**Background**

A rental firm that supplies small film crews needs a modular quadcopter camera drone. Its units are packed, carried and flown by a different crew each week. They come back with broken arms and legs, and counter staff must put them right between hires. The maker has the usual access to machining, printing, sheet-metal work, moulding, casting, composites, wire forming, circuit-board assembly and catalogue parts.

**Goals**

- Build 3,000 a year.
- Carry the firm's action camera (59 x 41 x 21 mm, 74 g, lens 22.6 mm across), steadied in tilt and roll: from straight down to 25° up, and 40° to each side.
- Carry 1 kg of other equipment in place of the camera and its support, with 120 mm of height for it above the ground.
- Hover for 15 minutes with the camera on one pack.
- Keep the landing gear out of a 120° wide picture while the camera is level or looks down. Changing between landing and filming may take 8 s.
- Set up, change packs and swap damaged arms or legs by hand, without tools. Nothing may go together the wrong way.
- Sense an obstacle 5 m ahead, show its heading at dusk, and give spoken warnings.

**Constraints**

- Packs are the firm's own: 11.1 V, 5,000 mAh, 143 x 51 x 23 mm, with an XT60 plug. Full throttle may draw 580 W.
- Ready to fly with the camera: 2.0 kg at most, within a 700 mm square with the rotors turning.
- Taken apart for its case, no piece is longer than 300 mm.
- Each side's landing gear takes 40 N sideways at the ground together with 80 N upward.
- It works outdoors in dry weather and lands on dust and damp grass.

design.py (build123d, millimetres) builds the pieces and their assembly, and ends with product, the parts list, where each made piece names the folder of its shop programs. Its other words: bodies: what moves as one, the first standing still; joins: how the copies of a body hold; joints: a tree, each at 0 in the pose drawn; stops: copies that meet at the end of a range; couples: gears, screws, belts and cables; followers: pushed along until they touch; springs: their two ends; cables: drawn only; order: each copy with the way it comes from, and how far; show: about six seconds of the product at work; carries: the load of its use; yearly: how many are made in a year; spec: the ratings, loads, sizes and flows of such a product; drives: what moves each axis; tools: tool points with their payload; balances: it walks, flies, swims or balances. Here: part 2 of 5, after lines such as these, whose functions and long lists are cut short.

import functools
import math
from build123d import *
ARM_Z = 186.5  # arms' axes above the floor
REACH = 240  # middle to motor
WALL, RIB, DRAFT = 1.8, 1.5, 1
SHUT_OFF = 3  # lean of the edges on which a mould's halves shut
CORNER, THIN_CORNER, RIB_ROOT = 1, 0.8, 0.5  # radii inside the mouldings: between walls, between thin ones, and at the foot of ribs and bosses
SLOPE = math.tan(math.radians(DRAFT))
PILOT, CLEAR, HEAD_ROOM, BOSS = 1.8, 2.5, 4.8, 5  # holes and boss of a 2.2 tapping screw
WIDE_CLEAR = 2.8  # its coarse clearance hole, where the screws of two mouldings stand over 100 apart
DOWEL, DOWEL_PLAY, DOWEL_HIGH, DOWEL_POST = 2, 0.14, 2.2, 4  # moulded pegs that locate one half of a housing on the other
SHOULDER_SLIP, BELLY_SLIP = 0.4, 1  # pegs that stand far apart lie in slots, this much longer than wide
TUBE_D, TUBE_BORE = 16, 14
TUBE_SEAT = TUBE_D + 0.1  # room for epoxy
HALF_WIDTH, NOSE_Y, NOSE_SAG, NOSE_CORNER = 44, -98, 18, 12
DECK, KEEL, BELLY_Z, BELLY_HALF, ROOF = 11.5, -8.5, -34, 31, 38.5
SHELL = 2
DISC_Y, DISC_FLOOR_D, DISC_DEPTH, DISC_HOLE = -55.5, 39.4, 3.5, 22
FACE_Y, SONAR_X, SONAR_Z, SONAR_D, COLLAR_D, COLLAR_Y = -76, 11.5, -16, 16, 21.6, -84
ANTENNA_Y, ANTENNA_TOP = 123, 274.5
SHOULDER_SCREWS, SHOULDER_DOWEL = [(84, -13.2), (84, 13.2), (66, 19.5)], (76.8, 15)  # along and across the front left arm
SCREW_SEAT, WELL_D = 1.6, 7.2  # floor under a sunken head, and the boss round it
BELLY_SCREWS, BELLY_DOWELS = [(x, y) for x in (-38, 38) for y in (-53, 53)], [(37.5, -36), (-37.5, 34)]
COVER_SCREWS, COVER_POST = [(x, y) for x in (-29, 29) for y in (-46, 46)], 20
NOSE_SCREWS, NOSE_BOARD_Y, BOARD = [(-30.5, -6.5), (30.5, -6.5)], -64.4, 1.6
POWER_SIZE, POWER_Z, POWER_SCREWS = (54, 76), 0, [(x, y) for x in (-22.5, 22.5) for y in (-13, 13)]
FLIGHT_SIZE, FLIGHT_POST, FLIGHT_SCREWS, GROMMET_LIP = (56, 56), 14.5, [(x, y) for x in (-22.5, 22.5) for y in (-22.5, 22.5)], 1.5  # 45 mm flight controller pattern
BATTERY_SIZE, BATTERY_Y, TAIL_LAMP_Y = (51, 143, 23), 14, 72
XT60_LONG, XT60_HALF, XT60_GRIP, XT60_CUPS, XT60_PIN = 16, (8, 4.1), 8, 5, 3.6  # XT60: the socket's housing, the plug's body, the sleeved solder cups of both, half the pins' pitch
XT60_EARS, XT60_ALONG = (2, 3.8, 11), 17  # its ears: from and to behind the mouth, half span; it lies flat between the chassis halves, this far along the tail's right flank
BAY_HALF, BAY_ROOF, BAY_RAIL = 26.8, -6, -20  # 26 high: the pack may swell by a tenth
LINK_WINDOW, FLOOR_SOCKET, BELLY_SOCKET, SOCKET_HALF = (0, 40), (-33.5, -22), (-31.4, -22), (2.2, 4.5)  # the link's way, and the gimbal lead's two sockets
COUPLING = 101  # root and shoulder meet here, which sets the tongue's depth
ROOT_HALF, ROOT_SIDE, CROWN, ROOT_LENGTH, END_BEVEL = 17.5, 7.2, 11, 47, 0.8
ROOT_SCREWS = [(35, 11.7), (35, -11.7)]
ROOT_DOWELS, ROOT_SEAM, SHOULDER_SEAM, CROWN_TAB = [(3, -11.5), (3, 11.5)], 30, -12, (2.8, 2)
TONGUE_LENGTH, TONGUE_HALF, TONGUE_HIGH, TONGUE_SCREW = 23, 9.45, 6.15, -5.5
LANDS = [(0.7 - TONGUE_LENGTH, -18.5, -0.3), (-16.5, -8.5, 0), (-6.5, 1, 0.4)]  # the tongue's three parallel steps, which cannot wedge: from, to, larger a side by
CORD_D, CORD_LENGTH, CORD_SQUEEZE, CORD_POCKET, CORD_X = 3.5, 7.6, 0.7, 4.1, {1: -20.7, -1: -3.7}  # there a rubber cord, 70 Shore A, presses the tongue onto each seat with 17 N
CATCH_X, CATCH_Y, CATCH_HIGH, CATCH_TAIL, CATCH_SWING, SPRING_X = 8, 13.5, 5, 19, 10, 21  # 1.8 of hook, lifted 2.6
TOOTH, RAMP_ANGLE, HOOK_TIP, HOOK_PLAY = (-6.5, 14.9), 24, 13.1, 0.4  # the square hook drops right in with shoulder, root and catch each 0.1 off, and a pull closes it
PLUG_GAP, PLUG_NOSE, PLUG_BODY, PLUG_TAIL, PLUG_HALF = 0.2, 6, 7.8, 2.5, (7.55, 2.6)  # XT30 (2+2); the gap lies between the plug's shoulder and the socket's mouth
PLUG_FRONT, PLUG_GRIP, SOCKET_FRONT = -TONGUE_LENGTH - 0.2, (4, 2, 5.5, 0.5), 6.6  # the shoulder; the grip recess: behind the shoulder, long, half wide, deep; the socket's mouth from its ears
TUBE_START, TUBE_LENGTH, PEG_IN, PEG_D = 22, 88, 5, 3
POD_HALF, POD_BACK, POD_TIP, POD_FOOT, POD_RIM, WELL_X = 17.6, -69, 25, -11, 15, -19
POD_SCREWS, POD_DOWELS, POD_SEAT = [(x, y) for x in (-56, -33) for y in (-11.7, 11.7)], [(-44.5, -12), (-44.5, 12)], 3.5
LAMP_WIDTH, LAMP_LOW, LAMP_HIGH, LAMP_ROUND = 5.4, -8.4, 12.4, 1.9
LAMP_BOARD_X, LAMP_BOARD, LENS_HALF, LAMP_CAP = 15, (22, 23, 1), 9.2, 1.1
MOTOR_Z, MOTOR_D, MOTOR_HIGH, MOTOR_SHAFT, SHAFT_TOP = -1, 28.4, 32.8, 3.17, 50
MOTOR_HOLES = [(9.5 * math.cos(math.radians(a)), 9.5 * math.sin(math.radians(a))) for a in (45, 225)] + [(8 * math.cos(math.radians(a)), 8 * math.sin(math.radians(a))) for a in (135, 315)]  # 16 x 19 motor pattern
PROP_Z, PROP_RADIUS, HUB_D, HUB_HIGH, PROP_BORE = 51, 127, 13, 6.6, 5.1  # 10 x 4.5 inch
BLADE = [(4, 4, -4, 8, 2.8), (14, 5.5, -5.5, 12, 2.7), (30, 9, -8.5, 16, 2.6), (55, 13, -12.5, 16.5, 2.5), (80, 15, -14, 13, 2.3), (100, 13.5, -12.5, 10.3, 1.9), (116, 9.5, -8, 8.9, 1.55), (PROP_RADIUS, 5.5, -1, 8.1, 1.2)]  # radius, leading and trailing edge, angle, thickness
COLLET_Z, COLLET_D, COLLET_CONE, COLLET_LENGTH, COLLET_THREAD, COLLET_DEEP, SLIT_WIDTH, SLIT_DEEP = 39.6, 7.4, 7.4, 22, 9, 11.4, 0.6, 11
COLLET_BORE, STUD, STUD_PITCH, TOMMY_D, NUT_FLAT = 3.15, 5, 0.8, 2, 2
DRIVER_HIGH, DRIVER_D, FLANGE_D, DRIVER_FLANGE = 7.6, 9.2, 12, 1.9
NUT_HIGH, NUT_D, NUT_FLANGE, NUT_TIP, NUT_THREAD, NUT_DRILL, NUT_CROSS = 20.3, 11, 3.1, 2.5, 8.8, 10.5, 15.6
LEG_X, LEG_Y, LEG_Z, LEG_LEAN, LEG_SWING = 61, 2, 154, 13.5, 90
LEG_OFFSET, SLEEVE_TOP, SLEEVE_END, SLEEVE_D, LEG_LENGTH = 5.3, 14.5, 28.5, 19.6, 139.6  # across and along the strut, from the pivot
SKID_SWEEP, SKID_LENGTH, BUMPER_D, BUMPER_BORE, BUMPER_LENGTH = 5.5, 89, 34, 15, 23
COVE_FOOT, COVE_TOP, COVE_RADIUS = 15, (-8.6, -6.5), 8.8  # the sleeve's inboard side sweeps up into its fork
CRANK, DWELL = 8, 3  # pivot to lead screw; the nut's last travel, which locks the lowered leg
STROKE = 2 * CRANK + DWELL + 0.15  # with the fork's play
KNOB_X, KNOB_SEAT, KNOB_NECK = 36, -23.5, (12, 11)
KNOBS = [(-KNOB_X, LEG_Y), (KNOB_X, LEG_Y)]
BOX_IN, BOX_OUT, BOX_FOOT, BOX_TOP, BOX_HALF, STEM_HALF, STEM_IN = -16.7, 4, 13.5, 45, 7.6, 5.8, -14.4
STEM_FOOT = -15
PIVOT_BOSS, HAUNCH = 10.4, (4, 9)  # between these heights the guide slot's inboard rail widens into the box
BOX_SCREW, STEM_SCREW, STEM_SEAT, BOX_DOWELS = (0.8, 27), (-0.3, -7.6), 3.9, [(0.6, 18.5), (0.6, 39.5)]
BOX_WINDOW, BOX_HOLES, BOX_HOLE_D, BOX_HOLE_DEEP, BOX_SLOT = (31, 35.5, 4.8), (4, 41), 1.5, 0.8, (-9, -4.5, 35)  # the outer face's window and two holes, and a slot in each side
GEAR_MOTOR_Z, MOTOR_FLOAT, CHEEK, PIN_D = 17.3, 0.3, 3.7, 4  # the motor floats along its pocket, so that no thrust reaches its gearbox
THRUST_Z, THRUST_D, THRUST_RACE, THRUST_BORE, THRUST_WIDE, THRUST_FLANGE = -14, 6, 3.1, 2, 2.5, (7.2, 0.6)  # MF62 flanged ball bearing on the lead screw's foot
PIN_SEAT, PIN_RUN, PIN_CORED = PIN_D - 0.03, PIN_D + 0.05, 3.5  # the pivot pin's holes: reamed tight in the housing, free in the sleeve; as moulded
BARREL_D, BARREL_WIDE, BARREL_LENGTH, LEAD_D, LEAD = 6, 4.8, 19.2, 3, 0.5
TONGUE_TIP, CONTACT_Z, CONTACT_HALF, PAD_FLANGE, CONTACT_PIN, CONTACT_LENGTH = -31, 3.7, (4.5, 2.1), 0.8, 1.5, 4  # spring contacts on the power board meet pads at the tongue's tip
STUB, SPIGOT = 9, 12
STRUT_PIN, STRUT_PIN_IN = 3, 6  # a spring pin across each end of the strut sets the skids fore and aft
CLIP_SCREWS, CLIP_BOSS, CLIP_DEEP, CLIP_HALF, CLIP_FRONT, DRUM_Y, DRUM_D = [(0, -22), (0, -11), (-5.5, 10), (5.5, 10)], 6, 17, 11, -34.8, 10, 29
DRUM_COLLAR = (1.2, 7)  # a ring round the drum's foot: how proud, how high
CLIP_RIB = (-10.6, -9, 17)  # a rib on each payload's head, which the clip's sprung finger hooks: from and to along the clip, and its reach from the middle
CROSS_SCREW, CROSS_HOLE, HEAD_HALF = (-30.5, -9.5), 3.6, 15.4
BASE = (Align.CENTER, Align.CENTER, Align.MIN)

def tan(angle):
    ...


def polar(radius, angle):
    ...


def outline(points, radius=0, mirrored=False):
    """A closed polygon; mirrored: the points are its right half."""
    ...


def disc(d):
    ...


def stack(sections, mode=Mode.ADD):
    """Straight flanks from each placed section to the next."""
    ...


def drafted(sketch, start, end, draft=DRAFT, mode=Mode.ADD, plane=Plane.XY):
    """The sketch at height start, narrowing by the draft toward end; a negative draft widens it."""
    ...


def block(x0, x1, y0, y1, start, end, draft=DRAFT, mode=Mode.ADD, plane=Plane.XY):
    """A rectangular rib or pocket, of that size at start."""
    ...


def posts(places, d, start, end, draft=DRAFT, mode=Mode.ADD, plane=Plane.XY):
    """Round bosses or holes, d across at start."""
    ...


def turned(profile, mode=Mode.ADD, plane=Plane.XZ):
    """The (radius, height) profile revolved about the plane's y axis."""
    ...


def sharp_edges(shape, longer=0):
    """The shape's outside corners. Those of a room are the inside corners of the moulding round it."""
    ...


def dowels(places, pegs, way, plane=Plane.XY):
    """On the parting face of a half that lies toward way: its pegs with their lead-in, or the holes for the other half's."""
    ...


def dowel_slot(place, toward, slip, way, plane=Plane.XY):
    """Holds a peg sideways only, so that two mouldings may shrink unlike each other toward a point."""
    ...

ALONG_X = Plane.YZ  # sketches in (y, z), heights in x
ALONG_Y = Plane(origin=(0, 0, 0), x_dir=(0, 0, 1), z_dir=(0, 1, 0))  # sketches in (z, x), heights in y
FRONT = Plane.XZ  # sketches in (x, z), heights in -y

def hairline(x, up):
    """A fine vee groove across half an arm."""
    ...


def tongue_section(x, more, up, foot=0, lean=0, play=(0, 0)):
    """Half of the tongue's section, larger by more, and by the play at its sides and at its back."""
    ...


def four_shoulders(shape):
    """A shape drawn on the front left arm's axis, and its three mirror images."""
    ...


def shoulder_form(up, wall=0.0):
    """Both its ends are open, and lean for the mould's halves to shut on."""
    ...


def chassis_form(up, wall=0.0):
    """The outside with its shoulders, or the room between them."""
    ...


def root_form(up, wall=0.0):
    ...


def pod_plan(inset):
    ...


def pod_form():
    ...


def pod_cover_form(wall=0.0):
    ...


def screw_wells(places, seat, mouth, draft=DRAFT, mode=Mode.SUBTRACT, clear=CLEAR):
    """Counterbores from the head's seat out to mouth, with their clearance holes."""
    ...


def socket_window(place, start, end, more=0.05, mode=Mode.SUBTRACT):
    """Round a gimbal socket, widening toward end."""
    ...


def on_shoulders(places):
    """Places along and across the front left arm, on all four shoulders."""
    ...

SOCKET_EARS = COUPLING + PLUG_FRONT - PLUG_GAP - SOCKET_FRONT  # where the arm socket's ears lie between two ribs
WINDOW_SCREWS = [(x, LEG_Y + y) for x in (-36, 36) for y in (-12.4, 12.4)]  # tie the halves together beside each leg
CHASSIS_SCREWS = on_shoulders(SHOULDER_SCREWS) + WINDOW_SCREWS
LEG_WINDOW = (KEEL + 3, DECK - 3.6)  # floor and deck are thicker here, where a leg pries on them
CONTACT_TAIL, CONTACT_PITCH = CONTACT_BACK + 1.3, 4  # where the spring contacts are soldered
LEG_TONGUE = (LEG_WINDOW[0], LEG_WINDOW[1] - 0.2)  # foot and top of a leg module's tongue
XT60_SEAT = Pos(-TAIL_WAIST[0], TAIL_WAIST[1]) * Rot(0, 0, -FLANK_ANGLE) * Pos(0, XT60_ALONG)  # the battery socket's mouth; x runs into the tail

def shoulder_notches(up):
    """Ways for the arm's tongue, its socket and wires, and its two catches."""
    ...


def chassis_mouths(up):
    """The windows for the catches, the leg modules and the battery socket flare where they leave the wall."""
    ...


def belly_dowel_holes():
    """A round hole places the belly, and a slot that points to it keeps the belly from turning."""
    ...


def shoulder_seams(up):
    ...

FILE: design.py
def chassis_half(up):
    web = (WELL_D if up > 0 else BOSS) / 2 - 0.1  # half width of what ties a boss to its wall
    with BuildPart() as bulkheads:  # for the tongue and the socket
        for x in (COUPLING - TONGUE_LENGTH + 3.3, SOCKET_EARS + 1.9, SOCKET_EARS - 1.9):
            block(x - RIB / 2, x + RIB / 2, -18, 19 if x > 78 else 23, 0, up * 12, -0.6)
    with BuildPart() as shoulder_room:
        add(shoulder_form(up, WALL))
        add(bulkheads.part, mode=Mode.SUBTRACT)
        fillet([edge for edge in sharp_edges(shoulder_room.part) if up * edge.center().Z > 1 and SOCKET_EARS - 1.9 < edge.center().X < COUPLING - 5], RIB_ROOT)
    with BuildPart() as shoulder:
        add(bulkheads.part)
        for way in (-1, 1):
            tooth = [(-0.5, TONGUE_HALF), (-0.5, TOOTH[1] + 0.5), (TOOTH[0], TOOTH[1] + 0.5), (TOOTH[0], TONGUE_HALF)]
            drafted(outline([(COUPLING + x, way * y) for x, y in tooth]), 0, up * 9, -0.5)  # the catch hooks behind it
            block(COUPLING - TONGUE_LENGTH + 0.4, COUPLING - 0.5, way * (TONGUE_HALF - 0.6), way * (TONGUE_HALF + 1.35), 0, up * 12, -0.6)  # rails that guide the tongue from the mouth to its seat
            block(COUPLING - TONGUE_LENGTH + 3.3, SHOULDER_SCREWS[0][0], way * (TONGUE_HALF + 0.5), way * SHOULDER_SCREWS[1][1], 0, up * 12, -0.6)  # web from bulkhead to boss
            block(COUPLING - TONGUE_LENGTH + 0.4, COUPLING - 0.5, way * 3.9, way * 5.4, up * 4, up * 12, -0.6)
        block(COUPLING + CORD_X[up] - CORD_POCKET / 2 - 1.2, COUPLING + CORD_X[up] + CORD_POCKET / 2 + 1.2, -5.3, 5.3, up * 5, up * 12, -0.6)  # round the cord
        posts([SHOULDER_DOWEL], DOWEL_POST + SHOULDER_SLIP * (up > 0), 0, up * 12, -0.6)
        posts(SHOULDER_SCREWS, WELL_D if up > 0 else BOSS, 0, up * 12, -0.6)
        for x, y in SHOULDER_SCREWS:
            block(x - web, x + web, y, y + math.copysign(6, y), 0, up * 12, -0.6)
    with BuildPart() as socket_ribs:  # round the battery socket, from behind its ears
        block(XT60_LONG - 3, XT60_LONG - 3 + RIB, -XT60_HALF[0] - 1.6, XT60_HALF[0] + 1.6, 0, up * 12, -0.6)
        for way in (-1, 1):
            block(XT60_EARS[1] + 0.15, XT60_LONG - 2, way * (XT60_HALF[0] + 0.3), way * (XT60_HALF[0] + 1.6), 0, up * 12, -0.6)
    with BuildPart() as socket_way:
        block(-1, XT60_LONG + 1, -XT60_HALF[0] - 0.15, XT60_HALF[0] + 0.15, -up, up * (XT60_HALF[1] + 0.1), 0.6)
        block(XT60_EARS[0] - 0.1, XT60_EARS[1] + 0.1, -XT60_EARS[2] - 0.3, XT60_EARS[2] + 0.3, -up, up * (XT60_HALF[1] + 0.1), 0.6)  # its ears
    with BuildPart() as middle:
        for y in (-1, 1):  # cheeks beside the leg modules' tongues; in the lower half they go on under the power board, as a ribbed beam from leg to leg
            block(-43, 43, LEG_Y + y * (BOX_HALF + 0.4), LEG_Y + y * (BOX_HALF + 1.7), 0, up * 12, -0.6)
        block(-28.3, 28.3, LEG_Y - 12, LEG_Y + 12, -up, DECK + 1 if up > 0 else POWER_Z - 0.3, mode=Mode.SUBTRACT)
        posts(WINDOW_SCREWS, WELL_D if up > 0 else BOSS, 0, up * 12, -0.6)
        for x, y in WINDOW_SCREWS:
            block(x - web, x + web, y, LEG_Y + math.copysign(BOX_HALF + 1, y - LEG_Y), 0, up * 12, -0.6)
        if up > 0:
            posts(FLIGHT_SCREWS, BOSS, DECK - 3.5, DECK, -DRAFT)
            for way in (-1, 1):
                block(way * 29.5, way * 43, LEG_Y - BOX_HALF - 1, LEG_Y + BOX_HALF + 1, LEG_WINDOW[1], DECK, -DRAFT)
        else:
            posts(POWER_SCREWS, BOSS, POWER_Z, KEEL, -DRAFT)
            posts(BELLY_SCREWS, BOSS, KEEL + 6, KEEL, -DRAFT)
            block(-43, 43, LEG_Y - BOX_HALF - 1, LEG_Y + BOX_HALF + 1, LEG_TONGUE[0], KEEL, -DRAFT)  # the legs' seats
    with BuildPart() as room:
        add(four_shoulders(shoulder_room.part))
        block(0.2 - HALF_WIDTH, HALF_WIDTH - 0.2, -54, 54, -2 * up, up * 12, -0.6, Mode.SUBTRACT)  # the side wall goes on across each shoulder's mouth
        fillet([edge for edge in sharp_edges(room.part) if up * edge.center().Z > 1 and abs(abs(edge.center().X) - HALF_WIDTH) < 0.25], THIN_CORNER)
        add(chassis_form(up, WALL))
        add([middle.part, XT60_SEAT * socket_ribs.part], mode=Mode.SUBTRACT)
        feet = [edge for edge in room.edges(Select.LAST) if up * edge.center().Z > 3 and abs((edge @ 0).Z - (edge @ 1).Z) < 1.2]
        fillet([edge for edge in sharp_edges(room.part) if edge in feet and abs(edge.center().Z - LEG_WINDOW[up > 0]) > 0.05], RIB_ROOT)  # the legs' seats stay square
        add(four_shoulders(shoulder.part), mode=Mode.SUBTRACT)
    with BuildPart() as openings:
        for way in (-1, 1):  # windows for the leg modules
            block(way * 40, way * 45, LEG_Y - BOX_HALF - 0.25, LEG_Y + BOX_HALF + 0.25, -up, LEG_WINDOW[up > 0], 0.6)
        if up > 0:
            screw_wells(CHASSIS_SCREWS, SCREW_SEAT, DECK + 1, mode=Mode.ADD, clear=WIDE_CLEAR)
            screw_wells(COVER_SCREWS, COVER_POST - SCREW_SEAT, DECK - WALL - 1, mode=Mode.ADD)
            posts(COVER_SCREWS, BOSS - 0.34, COVER_POST, COVER_POST + 2, -10)  # cups that centre the cover's bosses
            posts(FLIGHT_SCREWS, PILOT, FLIGHT_POST, DECK - 4, 0)
            drafted(Pos(LINK_WINDOW) * outline([(14, -4), (14, 4)], 2, True), DECK - WALL - 0.5, DECK + 0.5, 0)
            posts([(0, ANTENNA_Y)], 6.5, DECK - WALL - 0.5, DECK + 1, 0)  # antenna bulkhead hole
            posts([(0, TAIL_LAMP_Y)], 5.06, DECK - WALL - 0.5, DECK + 1, 0)
        else:
            floor = (KEEL - 1, BAY_ROOF + WALL + 0.5, 0)
            posts(CHASSIS_SCREWS, PILOT, 0, -5.6, 0)
            posts(POWER_SCREWS + BELLY_SCREWS, PILOT, 0, KEEL - 1, 0)
            posts(COVER_SCREWS, 6, *floor)  # for the driver
            posts(KNOBS, 4.5, *floor)
            socket_window(FLOOR_SOCKET, KEEL - 0.5, KEEL + WALL + 0.5, mode=Mode.ADD)
    with BuildPart() as half:
        add(chassis_form(up))
        if up > 0:
            posts(COVER_SCREWS, WELL_D + 0.8, DECK - 1, COVER_POST + 1.2)
            posts(FLIGHT_SCREWS, BOSS, DECK - 1, FLIGHT_POST)
            fillet(half.edges().filter_by(GeomType.CIRCLE).filter_by_position(Axis.Z, DECK - 0.1, DECK + 0.1), RIB_ROOT)
            for place in on_shoulders([SHOULDER_DOWEL]):  # all four point to the middle, and so centre the halves
                dowel_slot(place, (0, 0), SHOULDER_SLIP, up)
        else:
            belly_dowel_holes()
        add(shoulder_seams(up), mode=Mode.SUBTRACT)
        add(chassis_mouths(up), mode=Mode.SUBTRACT)
        add([room.part, openings.part, XT60_SEAT * socket_way.part, *four_shoulders(shoulder_notches(up))], mode=Mode.SUBTRACT)
        if up < 0:
            dowels(on_shoulders([SHOULDER_DOWEL]), True, up)
    return half.part


def make_upper_chassis():
    return chassis_half(1)


def make_lower_chassis():
    return chassis_half(-1)


BEZEL_D, BEZEL_FLOOR = DISC_FLOOR_D + 0.7, 1.2
RING_D, RING_SPIGOT, RING_BORE, RING_HIGH, RING_DEEP, RING_RIM, RING_DISH = 27.4, 21.6, 12, 1.8, 1.8, 0.5, 2.1
MESH_D, MESH_SEAT, MESH_THICK, MESH_HOLE = 14, RING_DISH + 0.6, 0.5, 1.2
MESH_HOLES = [(place.position.X, place.position.Y) for place in HexLocations(1, 7, 7) if place.position.length < 5.4]


def make_bezel():
    with BuildPart() as bezel:
        turned([(RING_D / 2 + 0.05, 0), (DISC_FLOOR_D / 2 - CORNER / 2, 0), (BEZEL_D / 2 - 0.02, 0.6), (BEZEL_D / 2, BEZEL_FLOOR), (DISC_FLOOR_D / 2 - 1.2, 2), (RING_D / 2 + 0.8, BEZEL_FLOOR), (RING_D / 2 + 0.07, BEZEL_FLOOR)])
    return bezel.part


def make_speaker_ring():
    with BuildPart() as ring:
        turned([(RING_BORE / 2, -RING_DEEP), (RING_SPIGOT / 2, -RING_DEEP), (RING_SPIGOT / 2, 0), (RING_D / 2, 0), (RING_D / 2, RING_HIGH), (RING_D / 2 - RING_RIM, RING_HIGH),
                (MESH_D / 2, RING_HIGH - RING_DISH), (MESH_D / 2, RING_HIGH - MESH_SEAT), (RING_BORE / 2, RING_HIGH - MESH_SEAT)])
    return ring.part


def make_speaker_mesh():
    with BuildPart() as mesh:
        with BuildSketch():
            Circle(MESH_D / 2 - 0.05)
            with Locations(*MESH_HOLES):
                Circle(MESH_HOLE / 2, mode=Mode.SUBTRACT)
        extrude(amount=MESH_THICK)
    return mesh.part


def tube(d, bore, length):
    Cylinder(d / 2, length, align=BASE)
    Cylinder(bore / 2, length, align=BASE, mode=Mode.SUBTRACT)


SONAR_SLEEVE = (SONAR_D + 2.2, SONAR_D - 0.2, 9)  # a little squeezed on both sides


def make_transducer_sleeve():
    with BuildPart() as sleeve:
        tube(*SONAR_SLEEVE)
    return sleeve.part


GROMMET_SLEEVE = (3, 2.3, BOARD + 2 * GROMMET_LIP)  # the screw tightens on it, and squeezes the grommet's lips from 1.7


def make_grommet_sleeve():
    with BuildPart() as sleeve:
        tube(*GROMMET_SLEEVE)
    return sleeve.part


def board(shape, holes, thickness=BOARD):
    """A bare circuit board; holes: x, y, diameter."""
    with BuildPart() as bare:
        extrude(shape.faces(), thickness, dir=(0, 0, 1))
        for x, y, d in holes:
            posts([(x, y)], d, 0, thickness, 0, Mode.SUBTRACT)
    return bare.part


def corners(size):
    return [(x * size[0] / 2, y * size[1] / 2) for x, y in ((-1, -1), (1, -1), (1, 1), (-1, 1))]


BOARD_CORNER, LAMP_CORNER, BOARD_HOLE, GROMMET_HOLE = 2, 1, 2.4, 4
ARM_PADS = {"plus": (30, 3.6), "minus": (30, -3.6), "signal": (35, 0)}  # along and across each arm
BATTERY_PADS = {"plus": (4.6, 31.5), "minus": (-4.6, 31.5)}
LEG_PADS = {side: [(way * CONTACT_TAIL, LEG_Y + way * y * CONTACT_PITCH / 2) for y in (-1, 1)] for side, way in (("left", 1), ("right", -1))}
POWER_SOCKETS = {"link": (0, 18, 90), "gimbal": (-11, -8, 180), "radio": (-17, 33.5, 90), "tail lamp": (17, 33.5, 90)}  # x, y, the way the mouth looks
FLIGHT_SOCKETS = {"link": (0, 24, 90), "nose": (9, -24, 270), "speaker": (-9, -24, 270), "receiver": (24, 0, 0)}
NOSE_OUTLINE, NOSE_SOCKET, LEAD_PITCH = [(-24, -29), (24, -29), (35, -11), (35, 11), (-35, 11), (-35, -11)], (20, 7.4, 90), 10
LAMP_PADS = [(5.5, -9), (-5.5, -9)]
WIRE_HOLES = {"battery": 2.6, "arm": 1.4, "signal": 0.8, "contact": 0.9, "transducer": 1.1}


def make_power_board():
    pads = {"battery": BATTERY_PADS.values(), "arm": on_shoulders([ARM_PADS["plus"], ARM_PADS["minus"]]), "signal": on_shoulders([ARM_PADS["signal"]]), "contact": sum(LEG_PADS.values(), [])}
    wires = [(x, y, WIRE_HOLES[kind]) for kind, places in pads.items() for x, y in places]
    return board(outline(corners(POWER_SIZE), BOARD_CORNER), [(x, y, BOARD_HOLE) for x, y in POWER_SCREWS] + wires)


def make_flight_board():
    return board(outline(corners(FLIGHT_SIZE), BOARD_CORNER), [(x, y, GROMMET_HOLE) for x, y in FLIGHT_SCREWS])


def make_nose_board():
    leads = [(x + dx, SONAR_Z, WIRE_HOLES["transducer"]) for x in (-SONAR_X, SONAR_X) for dx in (-LEAD_PITCH / 2, LEAD_PITCH / 2)]
    return board(outline(NOSE_OUTLINE, BOARD_CORNER), [(x, z, BOARD_HOLE) for x, z in NOSE_SCREWS] + leads)


def make_lamp_board():
    return board(outline(corners(LAMP_BOARD), LAMP_CORNER), [(x, y, WIRE_HOLES["signal"]) for x, y in LAMP_PADS], LAMP_BOARD[2])


# ---------------------------------------------------------------- arms
CONTROLLER_SIZE, CONTROLLER_X, ROOT_VENTS = (22, 12, 4.6), 9.3, (-3.6, 0, 3.6)
SPRING_D, SPRING_WIRE, SPRING_SEAT, SPRING_FITTED, SPRING_FREE, SPRING_COILS = 4, 0.4, 9.7, 5.6, 7.6, 4


def screw_bosses(places, up, reach):
    """Beside a tube: sunken wells that merge with the wall in an upper half, pilot bosses tied to it in a lower one."""
    posts(places, WELL_D if up > 0 else BOSS, 0, up * reach, -0.6, Mode.SUBTRACT)
    for x, y in places:
        half = WELL_D / 2 - 0.3 if up > 0 else RIB / 2
        block(x - half, x + half, y, y + math.copysign(8, y), 0, up * reach, -0.6, Mode.SUBTRACT)


def cross_ribs(places, half, up, reach=CROWN + 1):
    for x in places:
        block(x - RIB / 2, x + RIB / 2, -half, half, 0, up * reach, -0.6, Mode.SUBTRACT)


@functools.cache
def root_notches(up):
    """Ways for the plug, the catches and the tube."""
    with BuildPart() as notches:
        block(-TONGUE_LENGTH - 1, -TONGUE_LENGTH + 2, -PLUG_HALF[0] - 0.15, PLUG_HALF[0] + 0.15, -up, up * (PLUG_HALF[1] + 0.05))
        for way in (-1, 1):
            block(-1, WALL + 1, way * (SPRING_SEAT + SPRING_FITTED - 0.01), way * 19, -up, up * (CATCH_HIGH + 0.25), 0.6)  # a closed catch rests on the end wall
            block(WALL + 0.5, CATCH_X + CATCH_TAIL + 0.6, way * (ROOT_HALF - WALL - 0.8), way * 19, -up, up * (CATCH_HIGH + 0.25), 0.6)
            block(CATCH_X - 3, CATCH_X + 1.5, way * (ROOT_HALF - 1), way * 19, up * 4, up * (CATCH_HIGH + 0.85))
        posts([(0, 0)], TUBE_SEAT, TUBE_START - 0.1, ROOT_LENGTH + 1, 0, plane=ALONG_X)
    return notches.part


@functools.cache
def root_outside(up):
    """The housing with its tongue."""
    tip = -TONGUE_LENGTH
    with BuildPart() as outside:
        add(root_form(up))
        stack([tongue_section(tip, LANDS[0][2] - 0.5, up, lean=DRAFT), *[tongue_section(x, more, up) for *ends, more in LANDS for x in ends]])
        if up > 0:
            block(-CROWN_TAB[0], 1, -CROWN_TAB[1], CROWN_TAB[1], TONGUE_HIGH - 1, CROWN - 0.03)  # lets the arm in one way up only
            add(hairline(ROOT_SEAM, up), mode=Mode.SUBTRACT)
    return outside.part


def root_half(up):
    out, inner, plug_back, (grip, long, wide, deep) = Mode.SUBTRACT, TONGUE_HALF - 1.6, PLUG_FRONT + PLUG_BODY, PLUG_GRIP
    with BuildPart() as tongue:
        block(-TONGUE_LENGTH + 1.6, 4, -inner, inner, -up, up * (TONGUE_HIGH - 1.6))
        fillet(tongue.edges().filter_by(Axis.X).sort_by(Axis.Z, reverse=up > 0)[:2], THIN_CORNER)
        cross_ribs((plug_back + 0.1 + RIB / 2,), 9, up)  # behind the plug
        block(PLUG_FRONT + grip - long / 2 + 0.1, PLUG_FRONT + grip + long / 2 - 0.1, 0.3 - wide, wide - 0.3, up * (PLUG_HALF[1] - deep + 0.05), up * 8, -0.6, out)  # in its grip recess
        posts([(TONGUE_SCREW, 0)], WELL_D if up > 0 else BOSS, 0, up * 8, -0.6, out)
        fillet([edge for edge in sharp_edges(tongue.part, longer=8) if up * edge.center().Z > 4 and edge.center().X < 0], RIB_ROOT)
    with BuildPart() as room:
        add(root_form(up, WALL))
        fillet([edge for edge in sharp_edges(room.part, longer=12) if up * edge.center().Z > 0], THIN_CORNER)
        for way in (-1, 1):
            block(1, ROOT_SCREWS[0][0] - 1, way * 8.2, way * SPRING_SEAT, 0, up * 12, -0.6, out)  # wall behind the catch
        fillet([edge for edge in sharp_edges(room.part, longer=20) if up * edge.center().Z > 1], THIN_CORNER - 0.1)
        add(tongue.part)
        cross_ribs((5, 14, TUBE_START - 0.85), 9, up)  # across the speed controller, and the tube's stop
        cross_ribs((TUBE_START + 2.2,), 12.2, up)  # tube saddle, and the catches' stop
        cross_ribs((ROOT_SCREWS[0][0],), 11, up)
        for way in (-1, 1):
            block(SPRING_X - 3.6, SPRING_X + 3.6, way * 9, way * (SPRING_SEAT + 1.4), 0, up * 12, -0.6, out)  # spring seat
        posts([(CATCH_X, -CATCH_Y), (CATCH_X, CATCH_Y)], 2.3, up * 0.3, up * 9, -0.5, out)  # pivot pegs
        posts(ROOT_DOWELS, DOWEL_POST, 0, up * 9, -0.6, out)
        screw_bosses(ROOT_SCREWS, up, 12)
    with BuildPart() as half:
        add(root_outside(up))
        add(room.part, mode=out)
        add(root_notches(up), mode=out)
        block(plug_back - 0.5, plug_back + PLUG_TAIL, -6.15, 6.15, -up, up * 1.9, mode=out)  # the plug's tail
        block(3, 16, -CONTROLLER_SIZE[1] / 2 - 0.15, CONTROLLER_SIZE[1] / 2 + 0.15, -up, up * (CONTROLLER_SIZE[2] / 2 + 0.05), mode=out)
        block(3, TUBE_START, -4.5, 4.5, -up, up * 5.4, mode=out)  # wires
        posts([(0, SPRING_X)], SPRING_D + 0.5, SPRING_SEAT, 12, 0, out, ALONG_Y)
        posts([(0, SPRING_X)], SPRING_D + 0.5, -SPRING_SEAT, -12, 0, out, ALONG_Y)
        dowels(ROOT_DOWELS, up < 0, up)
        if up > 0:
            screw_wells(ROOT_SCREWS + [(TONGUE_SCREW, 0)], SCREW_SEAT, CROWN + 1)
        else:
            posts(ROOT_SCREWS, PILOT, 0, -5.8, 0, out)
            posts([(TONGUE_SCREW, 0)], PILOT, 0, -8, 0, out)
            posts([(TUBE_START + PEG_IN, 0)], PEG_D - 0.1, -CROWN + 1, -TUBE_BORE / 2 + 0.8)  # keeps the tube from turning or pulling out
            for y in ROOT_VENTS:  # the propeller's air comes down the tube, cools the speed controller and leaves here
                block(CONTROLLER_X - 2.8, CONTROLLER_X + 3.2, y - 0.9, y + 0.9, -7, -CROWN - 1, mode=out)
    return half.part


def make_upper_root():
    return root_half(1)


def make_lower_root():
    return root_half(-1)


def make_catch():
    """A rocker about z: the hook toward -x, the thumb pad toward +x."""
    inner, outer = SPRING_SEAT + SPRING_FITTED - CATCH_Y, ROOT_HALF - CATCH_Y
    hook = [(TOOTH[0] - HOOK_PLAY - CATCH_X, y) for y in (HOOK_TIP - CATCH_Y, inner)]
    with BuildSketch() as plan:
        add(outline([(-18, outer), (-18, 0.8), (-16.3, HOOK_TIP - CATCH_Y), *hook, (CATCH_TAIL, inner), (CATCH_TAIL, outer + 0.9), (7.5, outer + 0.9), (5, outer)], 0.4))
        Circle(2.8)
    with BuildPart() as catch:
        for up in (-1, 1):
            drafted(plan.sketch, 0, up * CATCH_HIGH, 0.6)
        posts([(0, 0)], 2.5, -CATCH_HIGH, CATCH_HIGH, 0, Mode.SUBTRACT)
        posts([(0, SPRING_X - CATCH_X)], 2.7, inner + 0.5, inner - 1.8, 8, plane=ALONG_Y)  # spring pin
    return catch.part


def make_catch_spring():
    with BuildPart() as spring:
        tube(SPRING_D, SPRING_D - 2 * SPRING_WIRE, SPRING_FITTED)
    return spring.part


def make_tongue_cord():
    with BuildPart() as cord:
        Cylinder(CORD_D / 2, CORD_LENGTH, align=BASE)
    return cord.part


def make_arm_tube():
    with BuildPart() as arm:
        tube(TUBE_D, TUBE_BORE, TUBE_LENGTH)
        posts([(0, PEG_IN), (0, TUBE_LENGTH - PEG_IN)], PEG_D, 0, TUBE_D, 0, Mode.SUBTRACT, ALONG_X)
    return arm.part


TUBE_END = COUPLING + TUBE_START + TUBE_LENGTH - REACH  # in the pod
PLATFORM, LAMP_WAY, LAMP_WIRE_Z, WIRE_RIBS = 11.6, 13.8, -7, (-5, 5)  # half width of the raised floor under the motor; the lamp's wires lie in the trench beside it


def lamp_slot(more=0.0):
    with BuildSketch() as slot:
        with Locations((0, (LAMP_LOW + LAMP_HIGH) / 2)):
            RectangleRounded(LAMP_WIDTH + 2 * more, LAMP_HIGH - LAMP_LOW + 2 * more, LAMP_ROUND + more)
    return slot.sketch


def pod_room(wall, low, high):
    return [Pos(0, 0, z) * pod_plan(wall - z * SLOPE * 0.6) for z in (low, high)]


@functools.cache
def pod_hollow():
    with BuildPart() as hollow:
        stack(pod_room(WALL, POD_FOOT + WALL, POD_RIM + 1))
        fillet(hollow.edges().group_by(Axis.Z)[0], CORNER)
    return hollow.part


def pod_cover_seat(mode):
    block(POD_BACK - 25, WELL_X + 0.1, -40, 40, 0, POD_RIM + 1, -SHUT_OFF, mode)


def motor_pocket(mode):
    """Under the raised floor, round the motor's screws."""
    with BuildPart() as pocket:
        drafted(outline(corners([2 * (PLATFORM - RIB)] * 2), 3.3), MOTOR_Z - 2, POD_FOOT - 1, -DRAFT)
        fillet(pocket.edges().group_by(Axis.Z)[-1], RIB_ROOT)
    add(pocket.part, mode=mode)


def make_pod():
    out, floor = Mode.SUBTRACT, POD_FOOT + WALL
    with BuildPart() as room:
        add(pod_hollow())
        cross_ribs((POD_SCREWS[0][0], POD_SCREWS[2][0] - 6, TUBE_END + 0.85), 10.5, -1)
        screw_bosses(POD_SCREWS, -1, 12)
        posts(POD_DOWELS, DOWEL_POST, 0, POD_FOOT, -0.6, out)
        drafted(outline(corners([2 * PLATFORM] * 2), 3 + WALL), MOTOR_Z, POD_FOOT, -DRAFT, out)
        for x in WIRE_RIBS:
            for way in (-1, 1):  # slotted ribs tie it to the walls, and hold the wires
                block(x - 0.6, x + 0.6, way * (PLATFORM - 1), way * POD_HALF, MOTOR_Z - 1.5, POD_FOOT, -0.6, out)
                block(x - 1, x + 1, way * (LAMP_WAY - 0.55), way * (LAMP_WAY + 0.55), LAMP_WIRE_Z - 0.5, MOTOR_Z, -0.6)
        for way in (-1, 1):  # grooves for the lamp board; they stand clear of the lens's gate
            block(LAMP_BOARD_X - 1.6, LAMP_BOARD_X + 8, way * (LENS_HALF + 0.7), way * 16, POD_RIM - LAMP_CAP, POD_FOOT, -0.5, out)
    with BuildPart() as pod:
        add(pod_form())
        add(room.part, mode=out)
        pod_cover_seat(out)
        motor_pocket(out)
        posts([(0, 0)], TUBE_SEAT, POD_BACK - 1, TUBE_END + 0.1, 0, out, ALONG_X)
        posts([(0, 0)], TUBE_BORE - 2, TUBE_END, TUBE_END + 3, 0, out, ALONG_X)
        posts([(TUBE_END - PEG_IN, 0)], PEG_D - 0.1, POD_FOOT + 1, -TUBE_BORE / 2 + 0.8)
        block(LAMP_BOARD_X - 0.02, LAMP_BOARD_X + LAMP_BOARD[2] + 0.02, -LAMP_BOARD[0] / 2 - 0.1, LAMP_BOARD[0] / 2 + 0.1, floor, POD_RIM + 1, -0.5, out)
        drafted(lamp_slot(0.1), POD_TIP - 3, POD_TIP + 1, -DRAFT, out, ALONG_X)
        posts(POD_SCREWS, PILOT, 0, -7.5, 0, out)
        posts(MOTOR_HOLES, 3.3, MOTOR_Z + 1, MOTOR_Z - 3, 0, out)
        posts([(0, 0)], 7, MOTOR_Z + 1, MOTOR_Z - 3, 0, out)
        posts([(0, -8), (0, 8)], 3, MOTOR_Z + 1, MOTOR_Z - 3, 0, out)  # cooling air and rain leave here
        posts([(0, -LAMP_WAY), (0, LAMP_WAY)], 2.5, POD_FOOT - 1, floor + 1, 0, out)
        dowels(POD_DOWELS, True, -1)
    return pod.part


@functools.cache
def pod_cover_notches():
    with BuildPart() as notches:
        posts([(0, 0)], TUBE_SEAT, POD_BACK - 1, TUBE_END + 0.1, 0, plane=ALONG_X)
        block(WELL_X - 3, WELL_X + 1, -7, 7, -1, 5.5)  # motor and lamp wires
    return notches.part


def make_pod_cover():
    with BuildPart() as room:
        add(pod_cover_form(WALL))
        cross_ribs((POD_SCREWS[0][0], POD_SCREWS[2][0] - 6), 10.5, 1)
        screw_bosses(POD_SCREWS, 1, POD_RIM)
        posts(POD_DOWELS, DOWEL_POST, 0, CROWN, -0.6, Mode.SUBTRACT)
    with BuildPart() as cover:
        add(pod_cover_form())
        add(room.part, mode=Mode.SUBTRACT)
        add(pod_cover_notches(), mode=Mode.SUBTRACT)
        screw_wells(POD_SCREWS, POD_SEAT, POD_RIM + 1)
        dowels(POD_DOWELS, False, 1)
    return cover.part

LENS_BACK, LENS_FOOT, LENS_TOP = LAMP_BOARD_X + LAMP_BOARD[2] + 0.1, POD_FOOT + WALL + 0.05, POD_RIM - LAMP_CAP - 0.05


@functools.cache
def lens_room():
    with BuildPart() as room:
        stack(pod_room(WALL + 1.5, LENS_FOOT, LENS_TOP))
        block(-LENS_HALF + 1.4, LENS_HALF - 1.4, LENS_FOOT + 1.4, LENS_TOP - 1.4, LENS_BACK - 1, POD_TIP, 1, Mode.INTERSECT, ALONG_X)
        block(-5.8, 5.8, 0, LENS_TOP + 1, LENS_BACK - 1, LENS_BACK + 2.1, 3, plane=ALONG_X)  # the lamps pass here
    return room.part


def make_pod_lens():
    floor = LENS_FOOT
    with BuildPart() as strip:
        drafted(lamp_slot(), POD_TIP - 3, POD_TIP + 1, 0, plane=ALONG_X)
        stack(pod_room(0.05, floor, LENS_TOP), Mode.INTERSECT)
    with BuildPart() as lens:
        stack([Pos(0, 0, floor - 1) * pod_plan(WALL + 1.85), *pod_room(WALL + 0.05, floor + 0.7, LENS_TOP + 1)])  # its foot clears the pod's rounded corner
        block(-LENS_HALF, LENS_HALF, floor, LENS_TOP, LENS_BACK, POD_TIP, 0.6, Mode.INTERSECT, ALONG_X)
        add(strip.part)
        add(lens_room(), mode=Mode.SUBTRACT)
    return lens.part


def make_lamp_cap():
    """The flat deck that closes the pod's tip over lens and lamp board; it lies on the ribs beside them."""
    with BuildPart() as cap:
        stack([Pos(0, 0, z) * pod_plan(WALL - 0.05 + z * SLOPE) for z in (0, LAMP_CAP)])
        block(LAMP_BOARD_X, POD_TIP, -POD_HALF, POD_HALF, 0, LAMP_CAP, mode=Mode.INTERSECT)
    return cap.part


def make_collet():
    with BuildPart() as collet:
        turned([(COLLET_BORE / 2, 0), (COLLET_D / 2, 0), (STUD / 2, COLLET_CONE), (STUD / 2, COLLET_LENGTH - 0.5), (STUD / 2 - 0.5, COLLET_LENGTH), (0, COLLET_LENGTH), (0, COLLET_DEEP + 0.9), (COLLET_BORE / 2, COLLET_DEEP)])  # M5 stud; the jaws close on a 3.17 motor shaft
        Box(SLIT_WIDTH, 2 * COLLET_D, SLIT_DEEP, align=BASE, mode=Mode.SUBTRACT)
    return collet.part


DRIVER_Z = PROP_Z - HUB_HIGH / 2 - DRIVER_HIGH
DRIVER_MOUTH = COLLET_D - (COLLET_D - STUD) * (DRIVER_Z - COLLET_Z) / COLLET_CONE
DRIVER_BORE = 5.2
DRIVER_CONE = (DRIVER_MOUTH - DRIVER_BORE) * COLLET_CONE / (COLLET_D - STUD)


def make_propeller_driver():
    with BuildPart() as driver:
        step = DRIVER_HIGH - DRIVER_FLANGE
        turned([(DRIVER_MOUTH / 2, 0), (DRIVER_D / 2, 0), (DRIVER_D / 2, step), (FLANGE_D / 2, step), (FLANGE_D / 2, DRIVER_HIGH), (DRIVER_BORE / 2, DRIVER_HIGH), (DRIVER_BORE / 2, DRIVER_CONE)])
    return driver.part


NUT_SHOULDER, NUT_FLANK = (3.4, NUT_HIGH - 1.9), 80  # where the flank's arc meets the tip's, and its radius


def make_bullet_nut():
    core = (STUD - STUD_PITCH) / 2
    with BuildPart() as nut:
        with BuildSketch(Plane.XZ):
            with BuildLine():
                Polyline((NUT_FLAT / 2, NUT_HIGH), (0, NUT_HIGH), (0, NUT_DRILL + core / tan(59)), (core, NUT_DRILL), (core, NUT_THREAD), (STUD / 2, NUT_THREAD), (STUD / 2, 0), (FLANGE_D / 2, 0), (FLANGE_D / 2, NUT_FLANGE), (NUT_D / 2, NUT_FLANGE))
                RadiusArc((NUT_D / 2, NUT_FLANGE), NUT_SHOULDER, -NUT_FLANK)
                RadiusArc(NUT_SHOULDER, (NUT_FLAT / 2, NUT_HIGH), -NUT_TIP)
            make_face()
        revolve(axis=Axis.Z)
        posts([(0, NUT_CROSS)], TOMMY_D, -NUT_D, NUT_D, 0, Mode.SUBTRACT, ALONG_X)  # for a tommy bar
    return nut.part


TRAILING_EDGE, NOSE_LAND = 0.5, 0.2  # the mould parts on these; the trailing edge is the finest that fills
AEROFOIL = [(0.15, 0.015, 0.55, -0.25), (0.65, 0.04, 1, -0.35), (0.99, 0, 0.6, -0.45)]  # control points: from the trailing edge and camber, in chords; back and face, in thicknesses


def blade_curves(lead, trail, angle, thick):
    """Control points of the blade's back and of its face, from the trailing edge to the round nose."""
    chord = lead - trail
    at = lambda f, up: (trail + f * chord, (trail + f * chord) * tan(angle) + up)
    return [[at(0, up * TRAILING_EDGE), *[at(f, camber * chord + sides[k] * thick) for f, camber, *sides in AEROFOIL], at(1, up * NOSE_LAND)] for k, up in enumerate((0.5, -0.5))]


def blade_section(radius, *sizes):
    """A cambered aerofoil across the blade, which points along +x."""
    back, face = blade_curves(*sizes)
    with BuildSketch() as section:
        with BuildLine():
            Bezier(*back)
            Line(back[-1], face[-1])
            Bezier(*face[::-1])
            Line(face[0], back[0])
        make_face()
    return ALONG_X.offset(radius) * section.sketch


def make_anticlockwise_propeller():
    """After reaming, each is balanced on a mandrel to 0.5 g mm, by sanding the heavier blade."""
    with BuildPart() as blade:
        loft([blade_section(*row).face() for row in BLADE])
    with BuildPart() as prop:
        for up in (-1, 1):
            posts([(0, 0)], HUB_D, 0, up * HUB_HIGH / 2, 0.6)
        with PolarLocations(0, 2):
            add(blade.part)
        posts([(0, 0)], PROP_BORE, -HUB_HIGH, HUB_HIGH, 0, Mode.SUBTRACT)
    return prop.part


def make_clockwise_propeller():
    with BuildPart() as prop:
        add(mirror(make_anticlockwise_propeller(), Plane.XZ, mode=Mode.PRIVATE))
    return prop.part


# ---------------------------------------------------------------- legs
TONGUE_Z = [ARM_Z + z - LEG_Z for z in LEG_TONGUE]
KNOB_AT, NUT_Z, CONTACT_HIGH = KNOB_X - LEG_X, TONGUE_Z[0] + 2, ARM_Z + CONTACT_Z - LEG_Z


def box_profile(wall=0.0):
    low, high = TONGUE_Z
    return outline([(BOX_IN + wall, BOX_FOOT + 1.25 * wall), (BOX_OUT - wall, BOX_FOOT + 1.25 * wall), (BOX_OUT - wall, BOX_TOP - wall), (BOX_IN + wall, BOX_TOP - wall), (BOX_IN + wall, high - wall),
                    (TONGUE_TIP + wall, high - wall), (TONGUE_TIP + wall, low + 1.25 * wall), (BOX_IN + wall, low + 1.25 * wall)], 0.6)


@functools.cache
def retract_form(way):
    """The stem is a closed frame round the guide slot."""
    stem = outline([(STEM_IN, STEM_FOOT), (5 - CRANK, STEM_FOOT), (BOX_OUT - 0.3, STEM_SCREW[1] - 2), (BOX_OUT - 0.3, BOX_FOOT + 1), (BOX_IN + 0.3, BOX_FOOT + 1), (BOX_IN + 0.3, HAUNCH[1]), (STEM_IN, HAUNCH[0])], 0.8)
    with BuildPart() as form:
        drafted(box_profile(), 0, way * BOX_HALF, 0.6, plane=FRONT)
        drafted(stem, 0, way * STEM_HALF, plane=FRONT)
        posts([(0, 0)], PIVOT_BOSS, 0, way * STEM_HALF, plane=FRONT)
    return form.part


def stem_screw_well():
    """This screw's head lies under the sleeve's cheek."""
    posts([STEM_SCREW], HEAD_ROOM - 0.3, -STEM_SEAT, -STEM_HALF, -DRAFT, Mode.SUBTRACT, FRONT)


def retract_moulding(way):
    """way 1 lies toward -y and takes the screws' threads; way -1 takes their heads."""
    out, wall, top = Mode.SUBTRACT, 1.6, GEAR_MOTOR_Z + 24
    with BuildPart() as room:
        drafted(box_profile(wall), 0, way * (BOX_HALF - wall), plane=FRONT)
        posts([BOX_SCREW], 5.2, 0, way * BOX_HALF, -0.6, out, FRONT)
        posts(BOX_DOWELS, DOWEL_POST, 0, way * BOX_HALF, -0.6, out, FRONT)
        for z, end in ((GEAR_MOTOR_Z + 7, BOX_OUT), (top - 8.3, -CRANK - 3)):  # saddles for the gear motor
            block(BOX_IN, end, z - RIB / 2, z + RIB / 2, 0, way * BOX_HALF, -0.6, out, FRONT)
        block(-CRANK - 3, 3 - CRANK, top + MOTOR_FLOAT + 0.05, BOX_TOP, way * 2.8, way * BOX_HALF, -0.6, out, FRONT)  # over the motor
        block(BOX_IN, BOX_OUT, BOX_FOOT, GEAR_MOTOR_Z - MOTOR_FLOAT, 0, way * BOX_HALF, -0.6, out, FRONT)  # floor and side wall bridge the guide slot's end
        block(BOX_IN, BOX_OUT, BOX_FOOT, GEAR_MOTOR_Z + 7, way * 5.05, way * BOX_HALF, -0.6, out, FRONT)
        block(TONGUE_TIP, KNOB_AT + 5.1, TONGUE_Z[0], NUT_Z + 4.9, 0, way * BOX_HALF, -0.6, out, FRONT)  # round the captive nut
    with BuildPart() as half:
        add(retract_form(way))
        add(room.part, mode=out)
        block(-CRANK - 6.1, 6.1 - CRANK, GEAR_MOTOR_Z - MOTOR_FLOAT, top + MOTOR_FLOAT, 0, way * 5.05, 0.5, out, FRONT)  # N20 gear motor, 12 x 10
        with BuildSketch(FRONT):  # the barrel nut's run
            with Locations((-CRANK, CRANK + DWELL - STROKE / 2)):
                SlotCenterToCenter(STROKE, BARREL_D + 0.6, rotation=90)
        extrude(amount=way * (BARREL_WIDE / 2 + 0.15), taper=DRAFT, mode=out)
        drafted(outline([(-2.2, 4.6), (1.4, 4.6), (1.4, BOX_FOOT + 1), (-2.2, BOX_FOOT + 1)], 1.5), 0, way * 2.4, mode=out, plane=FRONT)  # cored
        with BuildSketch(FRONT):  # guide slot for the nut's pins, and the pivot
            with Locations((-CRANK, CRANK + DWELL - STROKE / 2)):
                SlotCenterToCenter(STROKE - 0.15, PIN_D + 0.2, rotation=90)
            Circle(PIN_CORED / 2)
        extrude(amount=way * STEM_HALF, mode=out)
        posts([(-CRANK, 0)], THRUST_D + 0.02, THRUST_Z, -CRANK, 0, out)  # the thrust bearing's seat; its flange's groove takes the screw's load both ways
        posts([(-CRANK, 0)], THRUST_FLANGE[0] + 0.2, THRUST_Z - 0.02, THRUST_Z + THRUST_FLANGE[1] + 0.05, 0, out)
        posts([(-CRANK, 0)], THRUST_D - 0.6, STEM_FOOT - 1, THRUST_Z, 0, out)
        posts([(-CRANK, 0)], 4.4, BOX_FOOT - 1, GEAR_MOTOR_Z + 0.1, 0, out)
        block(KNOB_AT - 3.6, KNOB_AT + 3.6, NUT_Z - 0.02, NUT_Z + 3.35, 0, way * 4.15, 0.5, out, FRONT)  # M4 nut, 7 across flats and 8.1 across corners
        posts([(KNOB_AT, 0)], 4.5, TONGUE_Z[0] - 1, NUT_Z + 5.5, 0, out)
        block(TONGUE_TIP - 1, TONGUE_TIP + 2, CONTACT_HIGH - 1.55, CONTACT_HIGH + 1.55, 0, way * 3.6, 0.5, out, FRONT)  # the contact pads
        block(BOX_OUT - wall - 0.5, BOX_OUT + 1, *BOX_WINDOW[:2], 0, way * BOX_WINDOW[2], mode=out, plane=FRONT)
        block(*BOX_SLOT[:2], BOX_SLOT[2] - 0.75, BOX_SLOT[2] + 0.75, way * 5, way * (BOX_HALF + 0.5), mode=out, plane=FRONT)
        if way > 0:
            posts([BOX_SCREW], PILOT, 0, 6.1, 0, out, FRONT)
            posts([STEM_SCREW], PILOT, 0, STEM_HALF, 0, out, FRONT)
        else:
            posts([BOX_SCREW, STEM_SCREW], CLEAR, 0, -BOX_HALF, 0, out, FRONT)
            stem_screw_well()
        dowels(BOX_DOWELS, way > 0, way, FRONT)
    return half.part


def retract_half(way):
    with BuildPart() as half:
        add(retract_moulding(way))
        posts([(0, 0)], PIN_SEAT, 0, way * STEM_HALF, 0, Mode.SUBTRACT, FRONT)
        posts([(-way * BOX_HOLES[0], BOX_HOLES[1])], BOX_HOLE_D, BOX_OUT + 1, BOX_OUT - BOX_HOLE_DEEP, 0, Mode.SUBTRACT, ALONG_X)
    return half.part


def make_retract_housing():
    return retract_half(1)


def make_retract_lid():
    return retract_half(-1)


def make_barrel_nut():
    with BuildPart() as nut:
        end, body, shoulder = BARREL_LENGTH / 2, BARREL_D / 2, BARREL_WIDE / 2
        turned([(0, -end), (PIN_D / 2 - 0.3, -end), (PIN_D / 2, 0.3 - end), (PIN_D / 2, -shoulder), (body, -shoulder), (body, shoulder), (PIN_D / 2, shoulder), (PIN_D / 2, end - 0.3), (PIN_D / 2 - 0.3, end), (0, end)])
        posts([(0, 0)], LEAD_D, -BARREL_D, BARREL_D, 0, Mode.SUBTRACT, ALONG_X)  # M3
    return nut.part


FORK_GAP = STEM_HALF + 0.12
STRUT_TOP = SLEEVE_TOP + 2.7  # the strut stops on the rounded corner of its socket
SLEEVE_PIN = -STRUT_TOP - STRUT_PIN_IN
UPRIGHT = Rot(0, 0, -LEG_LEAN)  # turns a sketch of the lowered leg's fork into the sleeve's own axes


def sleeve_socket(mode):
    with BuildPart() as socket:
        posts([(-LEG_OFFSET, 0)], TUBE_SEAT, -SLEEVE_TOP - 2, -SLEEVE_END, -0.5)
        fillet(socket.edges().group_by(Axis.Z)[-1], CORNER)
    add(socket.part, mode=mode)


def fork_gap(inner, outer, top, mode):
    with BuildPart() as gap:
        block(inner, outer, -FORK_GAP, FORK_GAP, -SLEEVE_TOP, top, -0.5)
        fillet(gap.edges().filter_by(Axis.X).group_by(Axis.Z)[0], CORNER)
    add(gap.part, mode=mode)


@functools.cache
def fork_slot():
    """For the barrel nut's pins. Its radial part swings the leg. Its open end lies along the lead screw when the leg is down,
    so that a landing presses the pins against the housing's guide slots and leaves the screw unloaded."""
    swing = CRANK * (math.sqrt(2) - 1) + 0.2
    with BuildSketch() as slot:
        with Locations(polar(CRANK * math.sqrt(2) - swing / 2, 135)):
            SlotCenterToCenter(swing, PIN_D + 0.3, rotation=135)
        with Locations((-CRANK, CRANK + DWELL)):
            SlotCenterToCenter(2 * DWELL, PIN_D + 0.15, rotation=90)
    return UPRIGHT * slot.sketch


def sleeve_moulding(pivot):
    """The strut runs down parallel to the z axis, LEG_OFFSET inboard of the pivot."""
    radius, wide = SLEEVE_D / 2, FORK_GAP + CHEEK
    prongs = [(5, -13), (8, 0), (8, 6), (2, BOX_FOOT - 0.5), (-CRANK, BOX_FOOT - 0.5), (-CRANK, BOX_FOOT), (-12.2, BOX_FOOT), (-15, 9.5), (-15, 4), (-6, -9)]  # the inner one stops against the housing
    with BuildSketch() as cheek:
        with BuildLine():
            cove = RadiusArc((-LEG_OFFSET - radius, -COVE_FOOT), COVE_TOP, -COVE_RADIUS)
            Polyline(cove @ 1, (COVE_TOP[0], 0), (radius - LEG_OFFSET, 0), (radius - LEG_OFFSET, -COVE_FOOT), cove @ 0)
        make_face()
        add(UPRIGHT * outline(prongs))
    with BuildPart() as fork:
        extrude((FRONT * cheek.sketch).faces(), wide, both=True)
        turned([(0, -COVE_FOOT), (radius, -COVE_FOOT), (radius + 2, -7), (2 * radius, -2), (2 * radius, 20), (0, 20)], Mode.INTERSECT, Plane.XZ.shift_origin((-LEG_OFFSET, 0, 0)))  # blends into the socket
        fork_gap(-30, 30, 20, Mode.SUBTRACT)
    with BuildPart() as sleeve:
        add(fork.part)
        with Locations((-LEG_OFFSET, 0, -SLEEVE_END)):
            Cylinder(radius, SLEEVE_END - COVE_FOOT, align=BASE)
        sleeve_socket(Mode.SUBTRACT)
        with BuildSketch(FRONT):
            Circle(pivot / 2)
            add(fork_slot())
        extrude(amount=SLEEVE_D, both=True, mode=Mode.SUBTRACT)
    return sleeve.part


def strut_pin_holes(*heights):
    posts([(0, z) for z in heights], STRUT_PIN, -SLEEVE_D, SLEEVE_D, 0, Mode.SUBTRACT, ALONG_X)


def make_leg_sleeve():
    with BuildPart() as sleeve:
        add(sleeve_moulding(PIN_RUN))
        strut_pin_holes(SLEEVE_PIN)
    return sleeve.part


WASHER_GAP = 0.7  # a wave washer under one clip presses that cheek against the housing, so that the leg doesn't rattle
PIN_LENGTH, GROOVE_D, GROOVE_WIDE, PIN_CHAMFER = 24, 3.2, 0.65, 0.3  # grooves for DIN 6799 clips
GROOVE_AT = round(FORK_GAP + CHEEK + WASHER_GAP / 2 + 0.01, 2)  # from the middle


def make_pivot_pin():
    end, r = PIN_LENGTH / 2, PIN_D / 2
    half = [(r, GROOVE_AT), (GROOVE_D / 2, GROOVE_AT), (GROOVE_D / 2, GROOVE_AT + GROOVE_WIDE), (r, GROOVE_AT + GROOVE_WIDE), (r, end - PIN_CHAMFER), (r - PIN_CHAMFER, end), (0, end)]
    with BuildPart() as pin:
        turned([(x, -z) for x, z in reversed(half)] + half)
    return pin.part


STRUT_LENGTH, SKID_TUBE = round(LEG_LENGTH - STUB - STRUT_TOP, 1), SKID_LENGTH - STUB
TEE_BRANCHES = [Location(), *[Rot(0, LEG_LEAN, 0) * Rot(0, 0, angle) * Rot(-90, 0, 0) for angle in (SKID_SWEEP, 180 - SKID_SWEEP)]]  # strut, rear skid, front skid
TEE_BORE, SKID_CORE, CAP_D = 10.2, [(-1.2, 1, 0.2, 9.4), (-1.5, 23, 0.3, 10.5)], 15.6


def make_strut():
    with BuildPart() as strut:
        tube(TUBE_D, TUBE_BORE, STRUT_LENGTH)
        strut_pin_holes(STRUT_PIN_IN, STRUT_LENGTH - STRUT_PIN_IN)
    return strut.part


def make_skid():
    with BuildPart() as skid:
        tube(TUBE_D, TUBE_BORE, SKID_TUBE)
    return skid.part


def tee_core(k, mode):
    """The strut's spigot is cored along its axis, the swept ones straight along y."""
    if k == 0:
        posts([(0, 0)], TEE_BORE, STUB + SPIGOT, 6.6, 0.7, mode)
    else:
        stack([Pos(x, (3 - 2 * k) * y, z) * (FRONT * disc(d)) for x, y, z, d in SKID_CORE], mode)


def tee_moulding():
    spigot, end = TUBE_BORE / 2 - 0.05, STUB + SPIGOT
    with BuildPart() as tee:
        for k, branch in enumerate(TEE_BRANCHES):
            start, r = (-1.5, TUBE_D / 2 - 0.1 * k) if k else (0, TUBE_D / 2 - 0.3)
            turned([(0, start), (r, start), (r, STUB - 0.2), (spigot, STUB), (spigot, end - 0.6), (spigot - 0.6, end), (0, end)], plane=Plane(branch * Plane.XZ.location))
        for k in range(len(TEE_BRANCHES)):
            tee_core(k, Mode.SUBTRACT)
    return tee.part


def make_tee():
    with BuildPart() as tee:
        add(tee_moulding())
        strut_pin_holes(STUB + STRUT_PIN_IN)
    return tee.part


def make_bumper():
    with BuildPart() as bumper:
        tube(BUMPER_D, BUMPER_BORE, BUMPER_LENGTH)
    return bumper.part


def make_end_cap():
    with BuildPart() as cap:
        with BuildSketch(Plane.XZ):
            with BuildLine():
                Polyline((CAP_D / 2, 0), (TUBE_BORE / 2 + 0.4, 0), (TUBE_BORE / 2 + 0.25, -7), (TUBE_BORE / 2 - 0.6, -8), (5, -8), (4.8, 0))
                RadiusArc((4.8, 0), (0, 4.8), -4.8)
                Line((0, 4.8), (0, CAP_D / 2))
                RadiusArc((0, CAP_D / 2), (CAP_D / 2, 0), CAP_D / 2)
            make_face()
        revolve(axis=Axis.Z)
    return cap.part


# ---------------------------------------------------------------- payload clip and gimbal
RAIL, RAIL_END = 2.2, -5  # the clip's rails: their width, and where they end


def side_prism(side, half, mode=Mode.ADD):
    """A side view in (y, z), drawn out to half each way."""
    extrude((ALONG_X * outline(side)).faces(), half, both=True, mode=mode)


def drum_plan(radius, fluted=True):
    with BuildSketch() as plan:
        with Locations((0, DRUM_Y)):
            Circle(radius)
            if fluted:
                with PolarLocations(radius + 1.6, 9, -30, 270):
                    Circle(2.4, mode=Mode.SUBTRACT)
    return plan.sketch


def clip_plan(wall=0.0):
    with BuildSketch() as plan:
        add([outline([(CLIP_HALF - wall, CLIP_FRONT + wall), (CLIP_HALF - wall, DRUM_Y)], 1, True), drum_plan(DRUM_D / 2 - 1.3 * wall, not wall)])
    return plan.sketch


def clip_finger():
    """Plan of the clip's sprung finger: its root on the drum, the arm, the square barb with its lead-in, and the tab that a fingertip pulls outward."""
    barb, inner, outer = CLIP_RIB[0] - 0.2, CLIP_RIB[2] + 0.2, CLIP_RIB[2] + 2.2
    return [(12.5, 5), (inner - 1, 5), (inner, 4), (inner, barb), (inner - 1.3, barb), (inner - 1.3, barb - 0.8), (inner, barb - 3.4), (inner + 1, barb - 7.2),
            (outer + 1, barb - 7.2), (outer, barb - 2.7), (outer, 9), (inner, 11), (12.5, 11)]


def make_payload_clip():
    """Hangs from z = 0, the belly's underside."""
    with BuildPart() as room:
        drafted(clip_plan(SHELL), 1, SHELL - CLIP_DEEP, 0.6)
        posts(CLIP_SCREWS, WELL_D + 0.3, -CLIP_BOSS, -CLIP_DEEP, -0.6, Mode.SUBTRACT)
    with BuildPart() as rails:
        top = SHELL - CLIP_DEEP
        drafted(outline([(CLIP_HALF + RAIL - 1, CLIP_FRONT + 0.5), (CLIP_HALF + RAIL, CLIP_FRONT + 2.5), (CLIP_HALF + RAIL, RAIL_END)], mirrored=True), -CLIP_DEEP, top)
        side_prism([(CLIP_FRONT, top - 1.2), (CLIP_FRONT + 3.5, top), (CLIP_FRONT, top)], 20, Mode.SUBTRACT)  # lead-in
    with BuildPart() as clip:
        drafted(clip_plan(), -CLIP_DEEP, 0, 0.6)
        drafted(drum_plan(DRUM_D / 2 + DRUM_COLLAR[0]), -CLIP_DEEP, DRUM_COLLAR[1] - CLIP_DEEP)
        drafted(outline(clip_finger()), -CLIP_DEEP, DRUM_COLLAR[1] - CLIP_DEEP, 0.5)
        add(rails.part)
        add(room.part, mode=Mode.SUBTRACT)
        screw_wells(CLIP_SCREWS, -CLIP_BOSS - SCREW_SEAT, -CLIP_DEEP - 1)
        posts([CROSS_SCREW], CROSS_HOLE, -20, 20, 0, Mode.SUBTRACT, ALONG_X)
    return clip.part
